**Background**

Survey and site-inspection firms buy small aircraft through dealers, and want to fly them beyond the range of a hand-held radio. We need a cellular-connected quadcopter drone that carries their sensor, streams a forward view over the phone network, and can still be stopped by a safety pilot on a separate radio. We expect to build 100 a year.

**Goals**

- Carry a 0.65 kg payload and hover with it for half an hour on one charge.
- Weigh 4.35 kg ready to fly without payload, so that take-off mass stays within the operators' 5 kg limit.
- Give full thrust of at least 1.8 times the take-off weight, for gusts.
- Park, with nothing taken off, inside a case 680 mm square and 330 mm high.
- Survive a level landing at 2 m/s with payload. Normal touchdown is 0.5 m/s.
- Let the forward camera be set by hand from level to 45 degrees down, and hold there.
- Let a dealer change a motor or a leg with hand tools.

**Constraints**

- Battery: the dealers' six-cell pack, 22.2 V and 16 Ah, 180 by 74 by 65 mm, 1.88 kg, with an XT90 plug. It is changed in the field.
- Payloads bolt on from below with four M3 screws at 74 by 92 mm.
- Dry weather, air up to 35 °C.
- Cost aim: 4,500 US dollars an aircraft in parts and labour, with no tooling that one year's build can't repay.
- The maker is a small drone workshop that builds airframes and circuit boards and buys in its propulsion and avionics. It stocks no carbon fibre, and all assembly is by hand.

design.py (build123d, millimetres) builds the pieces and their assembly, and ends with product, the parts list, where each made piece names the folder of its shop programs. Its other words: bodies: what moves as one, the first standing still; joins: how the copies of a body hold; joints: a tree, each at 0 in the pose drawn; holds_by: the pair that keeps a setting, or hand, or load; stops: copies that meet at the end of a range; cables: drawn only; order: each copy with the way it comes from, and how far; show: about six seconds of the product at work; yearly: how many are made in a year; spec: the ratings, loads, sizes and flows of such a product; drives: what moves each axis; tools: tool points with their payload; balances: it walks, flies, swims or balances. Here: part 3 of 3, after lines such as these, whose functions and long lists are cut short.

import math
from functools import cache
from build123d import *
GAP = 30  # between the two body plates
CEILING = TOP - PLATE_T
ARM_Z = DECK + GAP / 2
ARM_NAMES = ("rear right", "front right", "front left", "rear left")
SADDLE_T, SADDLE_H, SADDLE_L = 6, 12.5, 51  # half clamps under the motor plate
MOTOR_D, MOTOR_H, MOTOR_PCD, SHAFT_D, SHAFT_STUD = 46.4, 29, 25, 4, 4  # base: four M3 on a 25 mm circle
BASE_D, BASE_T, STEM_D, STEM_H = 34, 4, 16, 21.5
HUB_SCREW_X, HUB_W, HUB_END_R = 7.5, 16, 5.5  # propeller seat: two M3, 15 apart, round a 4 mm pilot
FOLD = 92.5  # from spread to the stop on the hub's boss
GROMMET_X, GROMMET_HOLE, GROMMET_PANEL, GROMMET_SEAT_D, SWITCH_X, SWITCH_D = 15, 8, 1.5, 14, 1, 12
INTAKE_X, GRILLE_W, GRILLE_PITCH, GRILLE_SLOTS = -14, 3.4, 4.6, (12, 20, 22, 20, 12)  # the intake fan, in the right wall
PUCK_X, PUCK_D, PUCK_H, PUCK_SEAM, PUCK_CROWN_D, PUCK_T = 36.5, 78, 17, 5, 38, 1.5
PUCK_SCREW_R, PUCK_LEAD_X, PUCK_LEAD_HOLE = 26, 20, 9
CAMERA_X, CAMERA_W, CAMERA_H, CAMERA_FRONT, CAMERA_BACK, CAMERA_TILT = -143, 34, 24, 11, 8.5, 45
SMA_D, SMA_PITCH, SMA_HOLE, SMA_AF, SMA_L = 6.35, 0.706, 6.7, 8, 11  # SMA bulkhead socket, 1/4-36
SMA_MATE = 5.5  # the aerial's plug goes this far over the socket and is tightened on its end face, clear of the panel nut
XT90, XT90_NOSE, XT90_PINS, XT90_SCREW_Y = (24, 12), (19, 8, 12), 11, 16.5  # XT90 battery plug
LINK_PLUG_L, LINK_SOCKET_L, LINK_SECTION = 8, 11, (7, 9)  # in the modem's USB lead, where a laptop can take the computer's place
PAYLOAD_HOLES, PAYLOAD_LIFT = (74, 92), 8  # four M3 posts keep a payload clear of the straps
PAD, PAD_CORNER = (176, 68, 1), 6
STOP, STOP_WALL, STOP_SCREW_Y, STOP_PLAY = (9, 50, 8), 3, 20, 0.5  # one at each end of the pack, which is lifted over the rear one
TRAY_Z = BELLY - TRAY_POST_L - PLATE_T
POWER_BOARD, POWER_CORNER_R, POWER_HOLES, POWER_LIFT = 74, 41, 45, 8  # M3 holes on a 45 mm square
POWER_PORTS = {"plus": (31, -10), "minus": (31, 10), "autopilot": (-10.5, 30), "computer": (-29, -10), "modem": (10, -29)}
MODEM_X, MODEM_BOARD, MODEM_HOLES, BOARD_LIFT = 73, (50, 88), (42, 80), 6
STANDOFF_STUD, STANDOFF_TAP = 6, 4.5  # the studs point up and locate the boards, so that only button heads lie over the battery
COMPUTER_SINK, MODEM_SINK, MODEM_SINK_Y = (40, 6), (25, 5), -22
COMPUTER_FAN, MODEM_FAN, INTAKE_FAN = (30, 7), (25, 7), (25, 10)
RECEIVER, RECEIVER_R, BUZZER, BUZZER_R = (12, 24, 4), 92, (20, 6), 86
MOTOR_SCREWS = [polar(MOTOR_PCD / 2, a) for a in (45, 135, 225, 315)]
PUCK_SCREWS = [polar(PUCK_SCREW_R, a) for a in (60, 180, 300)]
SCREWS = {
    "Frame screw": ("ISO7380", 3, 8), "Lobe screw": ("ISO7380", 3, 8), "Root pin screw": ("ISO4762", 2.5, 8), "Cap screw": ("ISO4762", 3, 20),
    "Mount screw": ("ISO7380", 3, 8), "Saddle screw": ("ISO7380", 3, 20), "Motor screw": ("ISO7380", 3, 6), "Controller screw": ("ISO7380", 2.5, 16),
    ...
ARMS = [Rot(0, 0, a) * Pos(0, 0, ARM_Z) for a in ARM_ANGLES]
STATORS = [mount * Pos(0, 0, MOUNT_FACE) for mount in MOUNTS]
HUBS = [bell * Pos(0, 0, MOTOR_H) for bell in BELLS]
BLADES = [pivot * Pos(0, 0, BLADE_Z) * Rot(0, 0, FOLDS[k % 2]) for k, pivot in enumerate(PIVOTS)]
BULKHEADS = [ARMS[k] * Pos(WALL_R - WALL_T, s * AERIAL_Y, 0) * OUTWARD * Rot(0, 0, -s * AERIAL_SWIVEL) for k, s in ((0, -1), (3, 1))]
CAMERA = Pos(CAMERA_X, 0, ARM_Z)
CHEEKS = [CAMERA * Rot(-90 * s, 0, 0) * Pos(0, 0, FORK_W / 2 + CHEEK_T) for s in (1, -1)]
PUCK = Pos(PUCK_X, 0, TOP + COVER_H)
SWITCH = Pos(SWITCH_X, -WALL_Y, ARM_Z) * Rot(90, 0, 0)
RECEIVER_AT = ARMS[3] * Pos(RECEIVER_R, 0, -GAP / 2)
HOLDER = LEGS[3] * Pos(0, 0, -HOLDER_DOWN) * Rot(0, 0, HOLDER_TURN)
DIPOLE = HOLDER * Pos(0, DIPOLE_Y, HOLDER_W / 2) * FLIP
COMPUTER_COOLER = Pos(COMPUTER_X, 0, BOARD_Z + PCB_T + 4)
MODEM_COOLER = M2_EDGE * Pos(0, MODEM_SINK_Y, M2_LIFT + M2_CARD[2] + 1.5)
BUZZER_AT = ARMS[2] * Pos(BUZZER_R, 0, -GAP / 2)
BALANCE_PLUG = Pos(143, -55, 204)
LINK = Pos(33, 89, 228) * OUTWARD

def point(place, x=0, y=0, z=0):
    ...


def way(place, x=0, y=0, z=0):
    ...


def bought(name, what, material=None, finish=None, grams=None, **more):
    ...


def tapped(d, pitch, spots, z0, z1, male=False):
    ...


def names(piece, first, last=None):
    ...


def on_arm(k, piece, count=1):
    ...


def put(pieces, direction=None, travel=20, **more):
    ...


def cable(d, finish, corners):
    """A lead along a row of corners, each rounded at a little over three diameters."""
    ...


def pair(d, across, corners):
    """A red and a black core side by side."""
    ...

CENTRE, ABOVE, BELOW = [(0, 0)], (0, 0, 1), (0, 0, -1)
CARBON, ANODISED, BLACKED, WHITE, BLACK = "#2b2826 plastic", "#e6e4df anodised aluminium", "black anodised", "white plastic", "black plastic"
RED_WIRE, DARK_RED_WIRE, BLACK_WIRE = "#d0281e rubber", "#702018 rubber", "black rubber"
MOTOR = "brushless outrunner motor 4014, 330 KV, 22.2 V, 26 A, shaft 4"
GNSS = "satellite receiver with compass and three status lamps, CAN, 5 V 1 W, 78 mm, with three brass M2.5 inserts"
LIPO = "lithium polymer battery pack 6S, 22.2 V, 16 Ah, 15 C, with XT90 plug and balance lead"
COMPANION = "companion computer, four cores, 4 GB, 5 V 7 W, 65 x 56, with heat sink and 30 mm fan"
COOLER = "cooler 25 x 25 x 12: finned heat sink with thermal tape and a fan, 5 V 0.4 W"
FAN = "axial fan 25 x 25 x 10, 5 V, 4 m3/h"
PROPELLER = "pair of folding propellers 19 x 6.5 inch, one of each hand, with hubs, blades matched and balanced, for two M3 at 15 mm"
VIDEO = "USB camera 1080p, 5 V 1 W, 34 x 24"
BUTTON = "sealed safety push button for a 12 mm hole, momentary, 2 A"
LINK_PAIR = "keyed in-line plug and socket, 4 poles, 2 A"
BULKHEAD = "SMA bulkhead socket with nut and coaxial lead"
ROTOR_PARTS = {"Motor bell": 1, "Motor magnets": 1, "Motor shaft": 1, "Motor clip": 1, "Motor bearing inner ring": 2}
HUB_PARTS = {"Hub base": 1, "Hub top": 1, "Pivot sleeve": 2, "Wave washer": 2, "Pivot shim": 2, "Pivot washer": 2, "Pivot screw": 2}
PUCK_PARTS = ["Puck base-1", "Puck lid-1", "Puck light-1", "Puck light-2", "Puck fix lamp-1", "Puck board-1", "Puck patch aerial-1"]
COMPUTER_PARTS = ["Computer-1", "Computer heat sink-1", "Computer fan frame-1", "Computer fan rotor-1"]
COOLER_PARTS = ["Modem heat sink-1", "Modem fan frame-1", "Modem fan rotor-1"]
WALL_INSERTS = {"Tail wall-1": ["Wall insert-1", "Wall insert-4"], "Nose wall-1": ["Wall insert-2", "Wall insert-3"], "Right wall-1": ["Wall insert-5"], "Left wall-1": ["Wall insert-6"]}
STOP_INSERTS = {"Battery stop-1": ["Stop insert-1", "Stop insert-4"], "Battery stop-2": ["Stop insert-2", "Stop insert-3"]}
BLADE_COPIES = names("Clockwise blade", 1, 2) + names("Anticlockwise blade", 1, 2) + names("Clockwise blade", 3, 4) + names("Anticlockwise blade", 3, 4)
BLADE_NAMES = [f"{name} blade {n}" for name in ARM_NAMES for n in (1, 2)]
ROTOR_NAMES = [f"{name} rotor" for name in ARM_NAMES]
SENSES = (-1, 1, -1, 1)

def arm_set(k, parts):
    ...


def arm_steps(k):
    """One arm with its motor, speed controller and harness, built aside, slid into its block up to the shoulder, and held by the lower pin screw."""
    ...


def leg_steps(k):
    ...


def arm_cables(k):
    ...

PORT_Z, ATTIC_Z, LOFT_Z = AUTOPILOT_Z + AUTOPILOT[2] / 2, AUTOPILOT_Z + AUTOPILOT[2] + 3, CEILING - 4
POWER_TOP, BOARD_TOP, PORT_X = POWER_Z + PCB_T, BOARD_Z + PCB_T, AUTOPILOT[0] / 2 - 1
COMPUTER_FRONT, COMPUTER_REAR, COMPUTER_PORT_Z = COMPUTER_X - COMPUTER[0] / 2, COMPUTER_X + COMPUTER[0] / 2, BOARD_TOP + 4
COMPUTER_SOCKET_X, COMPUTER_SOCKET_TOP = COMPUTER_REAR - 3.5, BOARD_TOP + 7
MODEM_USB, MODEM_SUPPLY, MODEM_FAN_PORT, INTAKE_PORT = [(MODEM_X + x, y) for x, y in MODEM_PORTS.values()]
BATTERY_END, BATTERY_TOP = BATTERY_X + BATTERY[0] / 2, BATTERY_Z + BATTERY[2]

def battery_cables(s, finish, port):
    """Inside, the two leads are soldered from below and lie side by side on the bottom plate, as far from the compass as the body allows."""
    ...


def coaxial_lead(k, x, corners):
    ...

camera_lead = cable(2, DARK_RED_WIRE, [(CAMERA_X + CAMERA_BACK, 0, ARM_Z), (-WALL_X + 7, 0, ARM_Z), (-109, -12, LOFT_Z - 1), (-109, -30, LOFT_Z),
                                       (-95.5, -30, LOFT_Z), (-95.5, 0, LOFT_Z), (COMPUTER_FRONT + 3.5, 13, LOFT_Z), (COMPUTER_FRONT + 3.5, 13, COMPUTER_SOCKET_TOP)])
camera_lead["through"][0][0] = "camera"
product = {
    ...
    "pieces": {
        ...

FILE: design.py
        **bought("Modem screw", "wafer head screw M2 x 8, head 5.5, with thread lock patch", "steel", "nickel", 0.35,
                 threads=tapped(2, 0.4, CENTRE, 0, -8, male=True)),
        **bought("Socket screw", "button head screw with collar M3 x 16, ISO 7380-2, A2-70, with thread lock patch", "stainless steel", "stainless steel", 1.2,
                 threads=tapped(3, 0.5, CENTRE, 0, -SCREWS["Socket screw"][2], male=True)),
        **{name: {"bought": "ISO10511 M3", "finish": "stainless steel"} for name in ("Leg nut", "Bracket nut")},
        **{name: {"bought": "ISO10511 M2.5", "finish": "stainless steel"} for name in ("Standoff nut", "Fan nut")},
        **{name: {"bought": "INSERT M3x4", "finish": "brass"} for name in ("Wall insert", "Stop insert")},
        **bought("Block dowel", "ISO2338 3x6", finish="stainless steel"),
        **bought("Modem nut", "ISO4032 M2"),
        **bought("Cover nut", "knurled broaching nut M2.5 for laminate, 4.2 hole", "steel", "zinc steel", 0.3,
                 threads=tapped(2.5, 0.45, CENTRE, 1.5, -1.5)),
        **bought("Controller nut", "knurled broaching nut M2.5 for laminate, 4.2 hole", "steel", "zinc steel", 0.3,
                 threads=tapped(2.5, 0.45, CENTRE, 1.5, -1.5)),

        **bought("Clockwise blade", PROPELLER, "carbon-filled polyamide", "#2e2a28 plastic", 18),
        **bought("Anticlockwise blade", PROPELLER, "carbon-filled polyamide", "#2e2a28 plastic", 18),
        **bought("Hub base", PROPELLER, "aluminium 6061", BLACKED, 16.5),
        **bought("Hub top", PROPELLER, "aluminium 6061", BLACKED, 7),
        **bought("Pivot sleeve", PROPELLER, "stainless steel", "stainless steel", 0.6),
        **bought("Pivot screw", PROPELLER, "stainless steel", "stainless steel", 1.1),
        **bought("Wave washer", PROPELLER, "spring steel", "bright steel", 0.07, flexible=True),
        **bought("Pivot shim", PROPELLER, "steel", "steel", 0.23),
        **bought("Pivot washer", PROPELLER, "ptfe", WHITE, 0.12),
        **bought("Foot", "rubber tip for a 12 mm pole, 16 x 44", "rubber EPDM", "black rubber", 5),
        **{name: {"bought": "ISO7089 M3", "finish": "stainless steel"} for name in ("Motor washer", "Camera washer")},
        **bought("Friction washer", "EPDM sponge washer 5 x 12 x 1.5", "foam", "black foam", 0.05),
        **bought("Camera sleeve", "brass round spacer M3 x 4, plain, outside 5", "brass", "nickel", 0.4),
        **bought("Frame standoff", "hexagon standoff M3 x 30, female-female, 5 across flats, aluminium", "aluminium", "plain aluminium", 1.3,
                 threads=tapped(3, 0.5, CENTRE, 0, GAP)),
        **bought("Power board spacer", "hexagon standoff M3 x 8, female-female, 5 across flats, aluminium", "aluminium", "plain aluminium", 0.35,
                 threads=tapped(3, 0.5, CENTRE, 0, POWER_LIFT)),
        **bought("Payload post", "hexagon standoff M3 x 8, female-female, 5 across flats, aluminium", "aluminium", "plain aluminium", 0.35,
                 threads=tapped(3, 0.5, CENTRE, 0, PAYLOAD_LIFT)),
        **bought("Long spacer", "aluminium round spacer M3 x 25, threaded, outside 6", "aluminium", BLACKED, 1.5,
                 threads=tapped(3, 0.5, CENTRE, 0, 2 * SADDLE_H)),
        **bought("Modem spacer", "shouldered M.2 spacer 2.5 high, collar 3.4, outside 5.5, brass", "brass", "brass", 0.45),
        **bought("Board standoff", "male-female hexagon standoff M2.5 x 6 + 6, 5 across flats, brass", "brass", "brass", 1.15,
                 threads=tapped(2.5, 0.45, CENTRE, -0.675, -STANDOFF_STUD, male=True) + tapped(2.5, 0.45, CENTRE, BOARD_LIFT, BOARD_LIFT - STANDOFF_TAP)),
        **bought("Tube plug", "tube end plug or cap, plug for tube dia. 20 x 1-2", "polyethylene", BLACK, 1.5, flexible=True),  # only its ribs bend
        **bought("Grommet", "rubber grommet for an 8 mm hole, 8 x 5, 1.5 mm panel", "rubber", "black rubber", 0.5, flexible=True),
        **bought("Arm grommet", "rubber grommet for a 12 mm hole, 12 x 8, 2 mm panel", "rubber", "black rubber", 0.9, flexible=True),
        **bought("Damper", "hollow silicone damping ball 12 x 10 for 6 mm holes, 30 Shore A, 0.5 N/mm each way", "silicone", "#3a6fd0 rubber", 0.7, flexible=True),
        **bought("Label", "blank self-adhesive polyester label 60 x 11", "PET", WHITE, 0.2),
        **bought("Autopilot tape", "double-sided foam pad 60 x 40 x 1", "foam", "grey foam", 1),
        **bought("Motor base", MOTOR, "aluminium 7075", BLACKED, 13,
                 threads=tapped(3, 0.5, MOTOR_SCREWS, 0, BASE_T)),
        **bought("Motor stator", MOTOR, "silicon steel", "dark grey steel", 46),
        **bought("Motor coils", MOTOR, "copper", "copper", 32),
        **bought("Motor bearing outer ring", MOTOR, "bearing steel", "steel", 1.3),
        **bought("Motor bearing inner ring", MOTOR, "bearing steel", "steel", 0.4),
        **bought("Motor shaft", MOTOR, "hardened steel", "steel", 3.2),
        **bought("Motor clip", MOTOR, "spring steel", "blackened steel", 0.1),
        **bought("Motor bell", MOTOR, "aluminium and steel", BLACKED, 36,
                 threads=tapped(3, 0.5, [(HUB_SCREW_X, 0), (-HUB_SCREW_X, 0)], MOTOR_H, STEM_H + 0.5)),
        **bought("Motor magnets", MOTOR, "neodymium magnet N42SH", "nickel", 16),
        **bought("Speed controller", "three-phase speed controller 40 A, 6S 25.2 V, sensorless, in an aluminium case with XT30 and MR30 sockets", "aluminium", BLACKED, 32),
        **bought("Battery", LIPO, "lithium polymer cells", "#202024 plastic", 1880),
        **bought("Battery plug", "XT90 anti-spark plug, 90 A, with sheath", "nylon", "#f2c318 plastic", 10),
        **bought("Plug sheath", "XT90 anti-spark plug, 90 A, with sheath", "nylon", WHITE, 2),
        **bought("Link plug", LINK_PAIR, "nylon", "#2f9e48 plastic", 1),
        **bought("Link socket", LINK_PAIR, "nylon", "#f2c318 plastic", 1),
        **bought("Balance plug", "JST XH plug, 7 poles", "nylon", WHITE, 1),
        **bought("Battery inlet", "XT90 panel socket, 90 A, with two brass M3 nuts", "nylon", "#f2c318 plastic", 12,
                 threads=tapped(3, 0.5, [(XT90_SCREW_Y, 0), (-XT90_SCREW_Y, 0)], 0, -4)),
        **bought("End strap", "hook-and-loop strap 20 x 400", "fabric", "black fabric", 6, flexible=True),
        **bought("Middle strap", "hook-and-loop strap 20 x 500", "fabric", "black fabric", 8, flexible=True),
        **bought("Arm outlet", "XT30 board socket, angled, 30 A", "nylon", "#f2c318 plastic", 1.5),
        **bought("Outlet fuse", "mini blade fuse 30 A, 32 V DC, in a surface-mount board holder", "nylon", "#2f9e48 plastic", 2),
        **bought("Arm plug", "XT30 cable plug, 30 A", "nylon", "#f2c318 plastic", 1.2),
        **bought("Controller plug", "XT30 cable plug, 30 A", "nylon", BLACK, 1.2),
        **bought("Phase plug", "MR30 cable plug, 3 poles, 30 A", "nylon", BLACK, 1.6),
        **bought("Computer", COMPANION, "FR4", "green plastic", 35),
        **bought("Computer heat sink", COMPANION, "aluminium", BLACKED, 12.5),
        **bought("Computer fan frame", COMPANION, "PBT", BLACK, 3.5),
        **bought("Computer fan rotor", COMPANION, "PBT", BLACK, 2.5),
        **bought("Modem", "5G cellular modem module, M.2 3052 key B, 3.8 V 4 W", "FR4", "nickel", 9),
        **bought("Modem heat sink", COOLER, "aluminium", BLACKED, 4.5),
        **bought("Modem fan frame", COOLER, "PBT", BLACK, 3),
        **bought("Modem fan rotor", COOLER, "PBT", BLACK, 2),
        **bought("Intake fan frame", FAN, "PBT", BLACK, 4),
        **bought("Intake fan rotor", FAN, "PBT", BLACK, 3),
        **bought("Modem socket", "M.2 board socket, key B, 4.2 high", "LCP", BLACK, 1),
        **bought("Aerial socket", BULKHEAD, "brass", "gold", 4,
                 threads=tapped(SMA_D, SMA_PITCH, CENTRE, 0, SMA_L, male=True)),
        **bought("Aerial nut", "SMA panel nut 1/4-36", "brass", "gold", 0.5,
                 threads=tapped(SMA_D, SMA_PITCH, CENTRE, 0, 2)),
        **bought("Aerial", "hinged cellular stub aerial, 600 to 6000 MHz, SMA plug", "ABS", BLACK, 14,
                 threads=tapped(SMA_D, SMA_PITCH, CENTRE, 0, SMA_MATE)),
        **bought("Radio receiver", "radio control receiver 2.4 GHz, 5 V 0.3 W", "FR4", BLACK, 4),
        **bought("Radio aerial", "sleeve dipole aerial 2.4 GHz with coaxial lead", "brass", BLACK, 2),
        **bought("Cable tie", "cable tie 2.5 x 100, nylon, 80 N", "pa66", BLACK, 0.3, flexible=True),
        **bought("Buzzer", "piezo buzzer 5 V, 20 mm", "ABS", BLACK, 3),
        **bought("Safety switch", BUTTON, "stainless steel 304", "stainless steel", 5.8,
                 threads=tapped(SWITCH_D, 0.75, CENTRE, 0, -12, male=True)),
        **bought("Switch nut", "panel nut M12 x 0.75", "nickel brass", "nickel", 1.1,
                 threads=tapped(SWITCH_D, 0.75, CENTRE, 0, 3)),
        **bought("Autopilot", "flight controller with inertial sensors and barometer, 5 V 2 W, 85 x 44 x 13", "aluminium", "dark grey anodised", 58),
        **bought("Puck base", GNSS, "ASA", BLACK, 10,
                 threads=tapped(2.5, 0.45, PUCK_SCREWS, 0, PUCK_SEAM)),
        **bought("Puck lid", GNSS, "ASA", "#242122 plastic", 9),
        **bought("Puck light", GNSS, "PC", "#ffb020 plastic", 0.2),
        **bought("Puck fix lamp", GNSS, "PC", "#58d048 plastic", 0.02),
        **bought("Puck board", GNSS, "FR4", "green plastic", 12),
        **bought("Puck patch aerial", GNSS, "ceramic", "#c8b08a plastic", 20),
        **bought("Camera", VIDEO, "aluminium", BLACKED, 24,
                 threads=[{"male": False, "d": 3, "pitch": 0.5, "from": [0, s * CAMERA_W / 2, 0], "to": [0, s * (CAMERA_W / 2 - 6), 0]} for s in (1, -1)]),
        **bought("Camera lens", VIDEO, "glass", "clear", 0.4),
    },
    "bodies": {
        "frame": [],
        **{ROTOR_NAMES[k]: arm_set(k, ROTOR_PARTS | HUB_PARTS | {"Hub screw": 2}) for k in range(4)},
        **{name: [copy] for name, copy in zip(BLADE_NAMES, BLADE_COPIES)},
        "camera": ["Camera-1", "Camera lens-1", *names("Camera screw", 1, 2), *names("Camera washer", 1, 2), *names("Camera sleeve", 1, 2), *names("Friction washer", 1, 2)],
    },
    "joins": [
        *[[f"{piece}-{n}", f"{other}-{n}", how] for n in (1, 2, 3, 4) for piece, other, how in (
            ("Arm tube", "Clamp cap", "clamp"), ("Tube plug", "Arm tube", "press"), ("Foot", "Leg tube", "press"), ("Arm grommet", "Arm tube", "snap"),
            ("Leg tube", "Leg socket", "clamp"))],
        *[[half, f"Arm tube-{k + 1}", "clamp"] for k in range(4) for half in arm_set(k, {"Motor saddle": 2, "Tube saddle": 2})],
        *[[dowel, f"Arm block-{k + 1}", "press"] for k in range(4) for dowel in on_arm(k, "Block dowel", 2)],
        *[[nut, on_arm(k, "Mount plate", 2)[1], "press"] for k in range(4) for nut in on_arm(k, "Controller nut", 2)],
        *[[insert, piece, "press"] for piece, inserts in (WALL_INSERTS | STOP_INSERTS).items() for insert in inserts],
        *[[damper, plate, "snap"] for damper in names("Damper", 1, 4) for plate in ("Top plate-1", "Autopilot shelf-1")],
        *[[nut, "Top plate-1", "press"] for nut in names("Cover nut", 1, 4)],
        *[[part, "Power board-1", "solder"] for part in names("Arm outlet", 1, 4) + names("Outlet fuse", 1, 4)],
        *[[tie, held, "tie"] for tie in names("Cable tie", 1, 2) for held in ("Leg tube-4", "Aerial holder-1")],
        ["Radio aerial-1", "Aerial holder-1", "glue"],
        ["Modem socket-1", "Modem board-1", "solder"], ["Grommet-1", "Right wall-1", "snap"],
        # plugs hold by their sprung contacts, and are pulled by hand
        *[[f"{plug}-{n}", f"{socket}-{n}", "press"] for n in (1, 2, 3, 4) for plug, socket in (
            ("Arm plug", "Arm outlet"), ("Controller plug", "Speed controller"), ("Phase plug", "Speed controller"))],
        ["Battery plug-1", "Battery inlet-1", "press"],
        # the straps close by hook and loop
        *[[strap, held, "tie"] for strap in ("End strap-1", "End strap-2", "Middle strap-1") for held in ("Battery-1", "Battery tray-1")],
        # all these stick by self-adhesive film or tape
        ["Label-1", "Top plate-1", "glue"], ["Battery pad-1", "Battery tray-1", "glue"], ["Modem heat sink-1", "Modem-1", "glue"],
        ["Radio receiver-1", "Bottom plate-1", "glue"], ["Buzzer-1", "Bottom plate-1", "glue"],
        ["Autopilot tape-1", "Autopilot shelf-1", "glue"], ["Autopilot-1", "Autopilot tape-1", "glue"],
    ],
    "joints": [
        *[{"name": name, "type": "hinge", "on": "frame", "moves": name, "at": point(STATORS[k], z=STEM_H / 2), "axis": ABOVE} for k, name in enumerate(ROTOR_NAMES)],
        *[{"name": name, "type": "hinge", "on": ROTOR_NAMES[k // 2], "moves": name, "at": point(BLADES[k]),
           "axis": [0, 0, -1 if k % 2 == 0 else 1], "range": [0, 2 * FOLD], "holds_by": [f"Pivot shim-{k + 1}", BLADE_COPIES[k]]} for k, name in enumerate(BLADE_NAMES)],
        {"name": "camera tilt", "type": "hinge", "on": "frame", "moves": "camera", "at": point(CAMERA),
         "axis": [0, -1, 0], "range": [0, CAMERA_TILT], "holds_by": ["Friction washer-1", "Camera bracket-1"]},
    ],
    "stops": [
        *[{"joint": name, "at": end, "between": [BLADE_COPIES[k], f"Hub base-{k // 2 + 1}"]} for k, name in enumerate(BLADE_NAMES) for end in (0, 2 * FOLD)],
        *[{"joint": "camera tilt", "at": end, "between": ["Camera-1", "Camera bracket-1"]} for end in (0, CAMERA_TILT)],
    ],
    # The autopilot caps the speed at 4,900 rpm: 28 N, 0.61 N m and 17 V, which a nearly empty battery still gives.
    "drives": [{"joint": name, "by": [f"Motor stator-{k + 1}", f"Motor bell-{k + 1}"],
                "rated": 0.45, "peak": 0.75, "speed": 4900 * 6, "brake": False} for k, name in enumerate(ROTOR_NAMES)],
    "tools": [{"on": "Battery tray-1", "at": [0, 0, TRAY_Z - PAYLOAD_LIFT], "payload_kg": 0.65}],
    "balances": True,
    # Rails
    #   22.2 V, 22 A in hover and 70 A at full thrust: battery, XT90 plug and inlet (the isolator), 10 AWG pair, 100 A fuse and shunt on the power board
    #   The pack has no cut-off, which would drop the aircraft: the autopilot reads volts and amps, sounds the buzzer at 21 V and lands at 20.4 V
    #   5 V, 3 A: first fused converter of the power board, for the autopilot, which feeds puck, radio receiver, buzzer and safety switch
    #   5 V, 5 A: second fused converter of the power board, for the computer with its fan and camera, and for the modem board
    #   3.8 V, 3 A: converter on the modem board, for the modem; the board passes 5 V on to the modem's fan and the intake fan, 0.2 A together
    # Drives and sensors
    #   each motor (26 A peak, no brake, no encoder): three phase leads from the 40 A speed controller under it
    #   each speed controller (17 A from the battery): 16 AWG pair from an XT30 outlet with its own 30 A fuse, and a signal lead from the autopilot, inside the arm
    #   each arm's harness is made and tested complete, with both plugs and its grommet on; minus is the bevelled side of every XT plug
    #   puck: CAN lead to the autopilot; camera: USB lead to the computer; computer: serial lead to the autopilot
    #   modem: USB lead from the computer, led outside through the link plug, and two coaxial leads to the aerials
    #   radio receiver: coaxial lead to the dipole on the rear left leg; buzzer: output of the autopilot
    #   safety switch and radio receiver: inputs of the autopilot, which stops all four speed controllers on either
    "cables": [
        *[lead for k in range(4) for lead in arm_cables(k)],
        *battery_cables(-1, RED_WIRE, "plus"), *battery_cables(1, BLACK_WIRE, "minus"),
        # balance lead
        cable(4, DARK_RED_WIRE, [(BATTERY_END, -26, BATTERY_TOP - 8), (112, -30, BATTERY_TOP - 5), (124, -54, 206.5), point(BALANCE_PLUG, -10, 0, 2.5)]),
        # six cores to the autopilot: 5 V, current and voltage
        cable(2.5, RED_WIRE, [(*POWER_PORTS["autopilot"], POWER_TOP + 4), (*POWER_PORTS["autopilot"], LOFT_Z), (-30, 8, LOFT_Z),
                              (-60, 8, LOFT_Z), (-60, 8, PORT_Z), (-PORT_X, 8, PORT_Z)]),
        # 5 V to computer and modem board
        *pair(2, (0, -1, 0), [(*POWER_PORTS["computer"], POWER_TOP + 6), (*POWER_PORTS["computer"], LOFT_Z - 1),
                              (COMPUTER_SOCKET_X, -13, LOFT_Z - 1), (COMPUTER_SOCKET_X, -13, COMPUTER_SOCKET_TOP)]),
        *pair(2, (-1, -1, 0), [(*POWER_PORTS["modem"], POWER_TOP + 6), (*POWER_PORTS["modem"], LOFT_Z - 2),
                               (*MODEM_SUPPLY, LOFT_Z - 2), (*MODEM_SUPPLY, BOARD_TOP + 6)]),
        # the three fans
        *pair(1, (0, 1, 0), [point(COMPUTER_COOLER, -COMPUTER_FAN[0] / 2, 0, COMPUTER_SINK[1] + 2), (COMPUTER_FRONT + 3.5, 0, BOARD_TOP + 12),
                             (COMPUTER_FRONT + 3.5, 0, COMPUTER_SOCKET_TOP)]),
        *pair(1, (0, 1, 0), [point(MODEM_COOLER, MODEM_FAN[0] / 2, 8, MODEM_SINK[1] + 2), (*MODEM_FAN_PORT, BOARD_TOP + 12), (*MODEM_FAN_PORT, BOARD_TOP + 4)]),
        *pair(1, (0, 1, 0), [(INTAKE_X + INTAKE_FAN[0] / 2, 50, ARM_Z + 7), (8, 46, LOFT_Z), (45, 36, LOFT_Z + 2), (*INTAKE_PORT, LOFT_Z + 2), (*INTAKE_PORT, BOARD_TOP + 4)]),
        # serial lead to the computer, CAN lead from the puck with a loop that lets the cover be laid aside
        cable(2, BLACK_WIRE, [(-PORT_X, 0, PORT_Z), (-56, 0, PORT_Z), (-56, 0, CEILING),
                              (COMPUTER_SOCKET_X, 0, LOFT_Z - 4), (COMPUTER_SOCKET_X, 0, COMPUTER_SOCKET_TOP)]),
        cable(3, BLACK_WIRE, [point(PUCK, PUCK_LEAD_X, 0, PUCK_SEAM), (PUCK_X + PUCK_LEAD_X, 0, ATTIC_Z), (30, 24, ATTIC_Z), (-20, 24, ATTIC_Z),
                              (-20, -26, ATTIC_Z), (66, -26, ATTIC_Z), (70, 0, PORT_Z), (PORT_X, 0, PORT_Z)]),
        # radio receiver, buzzer and safety switch
        *pair(1.4, (1, 1, 0), [(PORT_X, -8, PORT_Z), (62, -8, PORT_Z), (62, -17, LOFT_Z), (74, -44, LOFT_Z),
                               point(RECEIVER_AT, 0, 9, 16), point(RECEIVER_AT, 0, 9, RECEIVER[2])]),
        *pair(1, (-1, 1, 0), [(-PORT_X, -9.7, PORT_Z), (-64, -9.7, PORT_Z), (-64, -18.5, LOFT_Z), (-66, -40, LOFT_Z),
                              point(BUZZER_AT, 0, -8, 20), point(BUZZER_AT, 0, -8, BUZZER[1])]),
        *pair(1, (1, 1, 0), [(-PORT_X, -6, PORT_Z), (-52, -6, PORT_Z), (-52, -6, LOFT_Z + 1.5), (SWITCH_X - 12, -16, LOFT_Z + 1.5),
                             (SWITCH_X, -32, ARM_Z + 2), point(SWITCH, 0, 2, -18)]),
        # USB from the computer through the link plug to the modem
        cable(3, BLACK_WIRE, [(COMPUTER_REAR, 13, COMPUTER_PORT_Z), (-38, 14, COMPUTER_PORT_Z + 3), (-30, 42, LOFT_Z - 3),
                              (GROMMET_X, 42, ARM_Z), (GROMMET_X, 66, ARM_Z), point(LINK, z=-18), point(LINK, z=-LINK_PLUG_L)]),
        cable(3, RED_WIRE, [point(LINK, z=LINK_SOCKET_L), point(LINK, z=23), (62, 56, LOFT_Z), (*MODEM_USB, LOFT_Z), (*MODEM_USB, BOARD_TOP + 4)]),
        # coaxial leads of the two cellular aerials and of the radio's dipole
        coaxial_lead(0, -9, [(84, -17, BOARD_TOP + 14), (99, 0, BOARD_TOP + 14), (99, 30, BOARD_TOP + 10)]), coaxial_lead(1, 9, [(90, -34, BOARD_TOP + 10)]),
        cable(3, BLACK_WIRE, [point(RECEIVER_AT, 0, -RECEIVER[1] / 2, 2), point(RECEIVER_AT, 0, -24, 2), point(RECEIVER_AT, 30, -24, -8),
                              (82, -133, 186), (100, -150, 165), point(DIPOLE, z=-15), point(DIPOLE)]),
        camera_lead,
    ],
    "order": [
        put("Bottom plate-1"),
        *[{"group": f"{name} block", "steps": [put(on_arm(k, "Arm block")), put(on_arm(k, "Block dowel", 2), BELOW)]} for k, name in enumerate(ARM_NAMES)],
        *[put(f"@{name} block", ABOVE) for name in ARM_NAMES],
        put(names("Frame standoff", 1, 8) + names("Power board spacer", 1, 4) + names("Board standoff", 1, 8) + ["Radio receiver-1", "Buzzer-1"], ABOVE),
        put(names("Lobe screw", 1, 8) + names("Frame screw", 1, 8) + names("Spacer screw", 1, 4) + names("Board screw", 1, 8), BELOW),
        put(names("Tray post", 1, 4), BELOW), put(names("Tray screw", 1, 4), ABOVE, 40),
        {"group": "power board", "steps": [put("Power board-1"), put(names("Arm outlet", 1, 4) + names("Outlet fuse", 1, 4), ABOVE)]},
        {"group": "modem board", "steps": [put("Modem board-1"), put("Modem socket-1", ABOVE), put("Modem-1", (0, -1, 0), 6), put("Modem spacer-1", (0, -1, 0), 6),
            put("Modem screw-1", ABOVE), put("Modem nut-1", BELOW), put(COOLER_PARTS, ABOVE)]},
        put("@power board", ABOVE, 40), put("@modem board", ABOVE, 40), put(COMPUTER_PARTS, ABOVE, 40),
        put(names("Power board screw", 1, 4) + names("Standoff nut", 1, 8), ABOVE, 30),
        {"group": "camera", "steps": [put(["Camera-1", "Camera lens-1"]), put("Friction washer-1", (0, 1, 0)), put("Friction washer-2", (0, -1, 0))]},
        {"group": "nose", "steps": [
            put("Nose wall-1"), put(WALL_INSERTS["Nose wall-1"], BELOW), put("Camera bracket-1", (-1, 0, 0)), put(names("Bracket screw", 1, 2), (-1, 0, 0), 40),
            put(names("Bracket nut", 1, 2), (1, 0, 0)), put("@camera", (-1, 0, 0)),
            *[put(f"{piece}-{n}", way(cheek, z=1)) for n, cheek in enumerate(CHEEKS, 1) for piece in ("Camera sleeve", "Camera washer", "Camera screw")]]},
        {"group": "tail", "steps": [
            put("Tail wall-1"), put(WALL_INSERTS["Tail wall-1"], BELOW), put("Battery inlet-1", (-1, 0, 0)), put(names("Inlet screw", 1, 2), (1, 0, 0)),
            *[put(f"{piece}-{k + 1}", way(place, z=side), 12) for k, place in enumerate(BULKHEADS) for piece, side in (("Aerial socket", -1), ("Aerial nut", 1))]]},
        {"group": "left side", "steps": [put("Left wall-1"), put(WALL_INSERTS["Left wall-1"], BELOW), put("Safety switch-1", (0, -1, 0)), put("Switch nut-1", (0, 1, 0))]},
        {"group": "right side", "steps": [
            put("Right wall-1"), put(WALL_INSERTS["Right wall-1"], BELOW), put("Grommet-1", (0, 1, 0), 8), put(["Intake fan frame-1", "Intake fan rotor-1"], (0, -1, 0)),
            put(names("Fan screw", 1, 2), (0, 1, 0)), put(names("Fan nut", 1, 2), (0, -1, 0))]},
        *[put(group, ABOVE, 35) for group in ("@nose", "@tail", "@left side", "@right side")],
        put(names("Wall screw", 1, 6), BELOW),
        *[step for k in range(4) for step in arm_steps(k)],
        *[put(f"Arm plug-{k + 1}", way(ARMS[k], x=1), 8) for k in range(4)],
        {"group": "top deck", "steps": [put("Top plate-1"), put(names("Cover nut", 1, 4), BELOW), put(names("Damper", 1, 4) + ["Label-1"], ABOVE),
            put("Autopilot shelf-1", ABOVE)]},
        put("@top deck", ABOVE), put(names("Frame screw", 9, 16) + names("Lobe screw", 9, 16) + names("Root pin screw", 5, 8), ABOVE),
        put(names("Clamp cap", 1, 4), ABOVE), put(names("Cap screw", 1, 16), ABOVE, 25),
        put("Autopilot tape-1", ABOVE), put("Autopilot-1", ABOVE),
        {"group": "cover", "steps": [put("Cover-1"), put(PUCK_PARTS, ABOVE), put(names("Puck screw", 1, 3), BELOW, 40)]},
        put("@cover", ABOVE, 40), put(names("Cover screw", 1, 4), ABOVE, 40),
        put(names("Leg socket", 1, 4), BELOW), put(names("Socket screw", 1, 16), BELOW, 12),
        *[step for k in range(4) for step in leg_steps(k)],
        put("Aerial holder-1", way(HOLDER, y=-1)), put(names("Cable tie", 1, 2), in_place="tied"), put("Radio aerial-1", way(DIPOLE, z=-1), 45),
        *[{"group": stop, "steps": [put(stop), put(inserts, BELOW)]} for stop, inserts in STOP_INSERTS.items()],
        {"group": "tray", "steps": [
            put("Battery tray-1"), put("Battery pad-1", ABOVE), *[put(f"@{stop}", ABOVE) for stop in STOP_INSERTS],
            put(names("Stop screw", 1, 4) + names("Payload post", 1, 4), BELOW), put(names("Payload post screw", 1, 4), ABOVE)]},
        put("@tray", BELOW), put(names("Tray screw", 5, 8), BELOW),
        *[put(f"Aerial-{k + 1}", way(place, z=1), 8) for k, place in enumerate(BULKHEADS)],
        *[put(arm_set(k, HUB_PARTS) + BLADE_COPIES[2 * k:2 * k + 2], ABOVE) for k in range(4)], put(names("Hub screw", 1, 8), ABOVE, 25),
        put("Battery-1", path=[[0, 0, STOP[2] - PAD[2] + STOP_PLAY], [220, 0, 0]]), put(["End strap-1", "End strap-2", "Middle strap-1"], in_place="threaded"),
        put(["Link plug-1", "Link socket-1"], (0, 1, 0)), put("Balance plug-1", (1, 0, 0)), put(["Battery plug-1", "Plug sheath-1"], (1, 0, 0)),
    ],
    "show": [
        {"move": {name: FOLD for name in BLADE_NAMES}, "seconds": 1.5},
        {"move": {name: sense * 360 for name, sense in zip(ROTOR_NAMES, SENSES)}, "seconds": 1.5, "steady": True},
        {"move": {**{name: sense * 1800 for name, sense in zip(ROTOR_NAMES, SENSES)}, "camera tilt": CAMERA_TILT}, "seconds": 3, "steady": True},
    ],
    "spec": {
        "grams": 4350,
        "volts": 22.2, "watts": 1560, "run_hours": 0.5,
        "loads": [{"on": f"Hub base-{k + 1}", "newtons": 28, "way": ABOVE, "at": point(HUBS[k])} for k in (0, 1)],  # full thrust on a rear and a front arm
    },
}
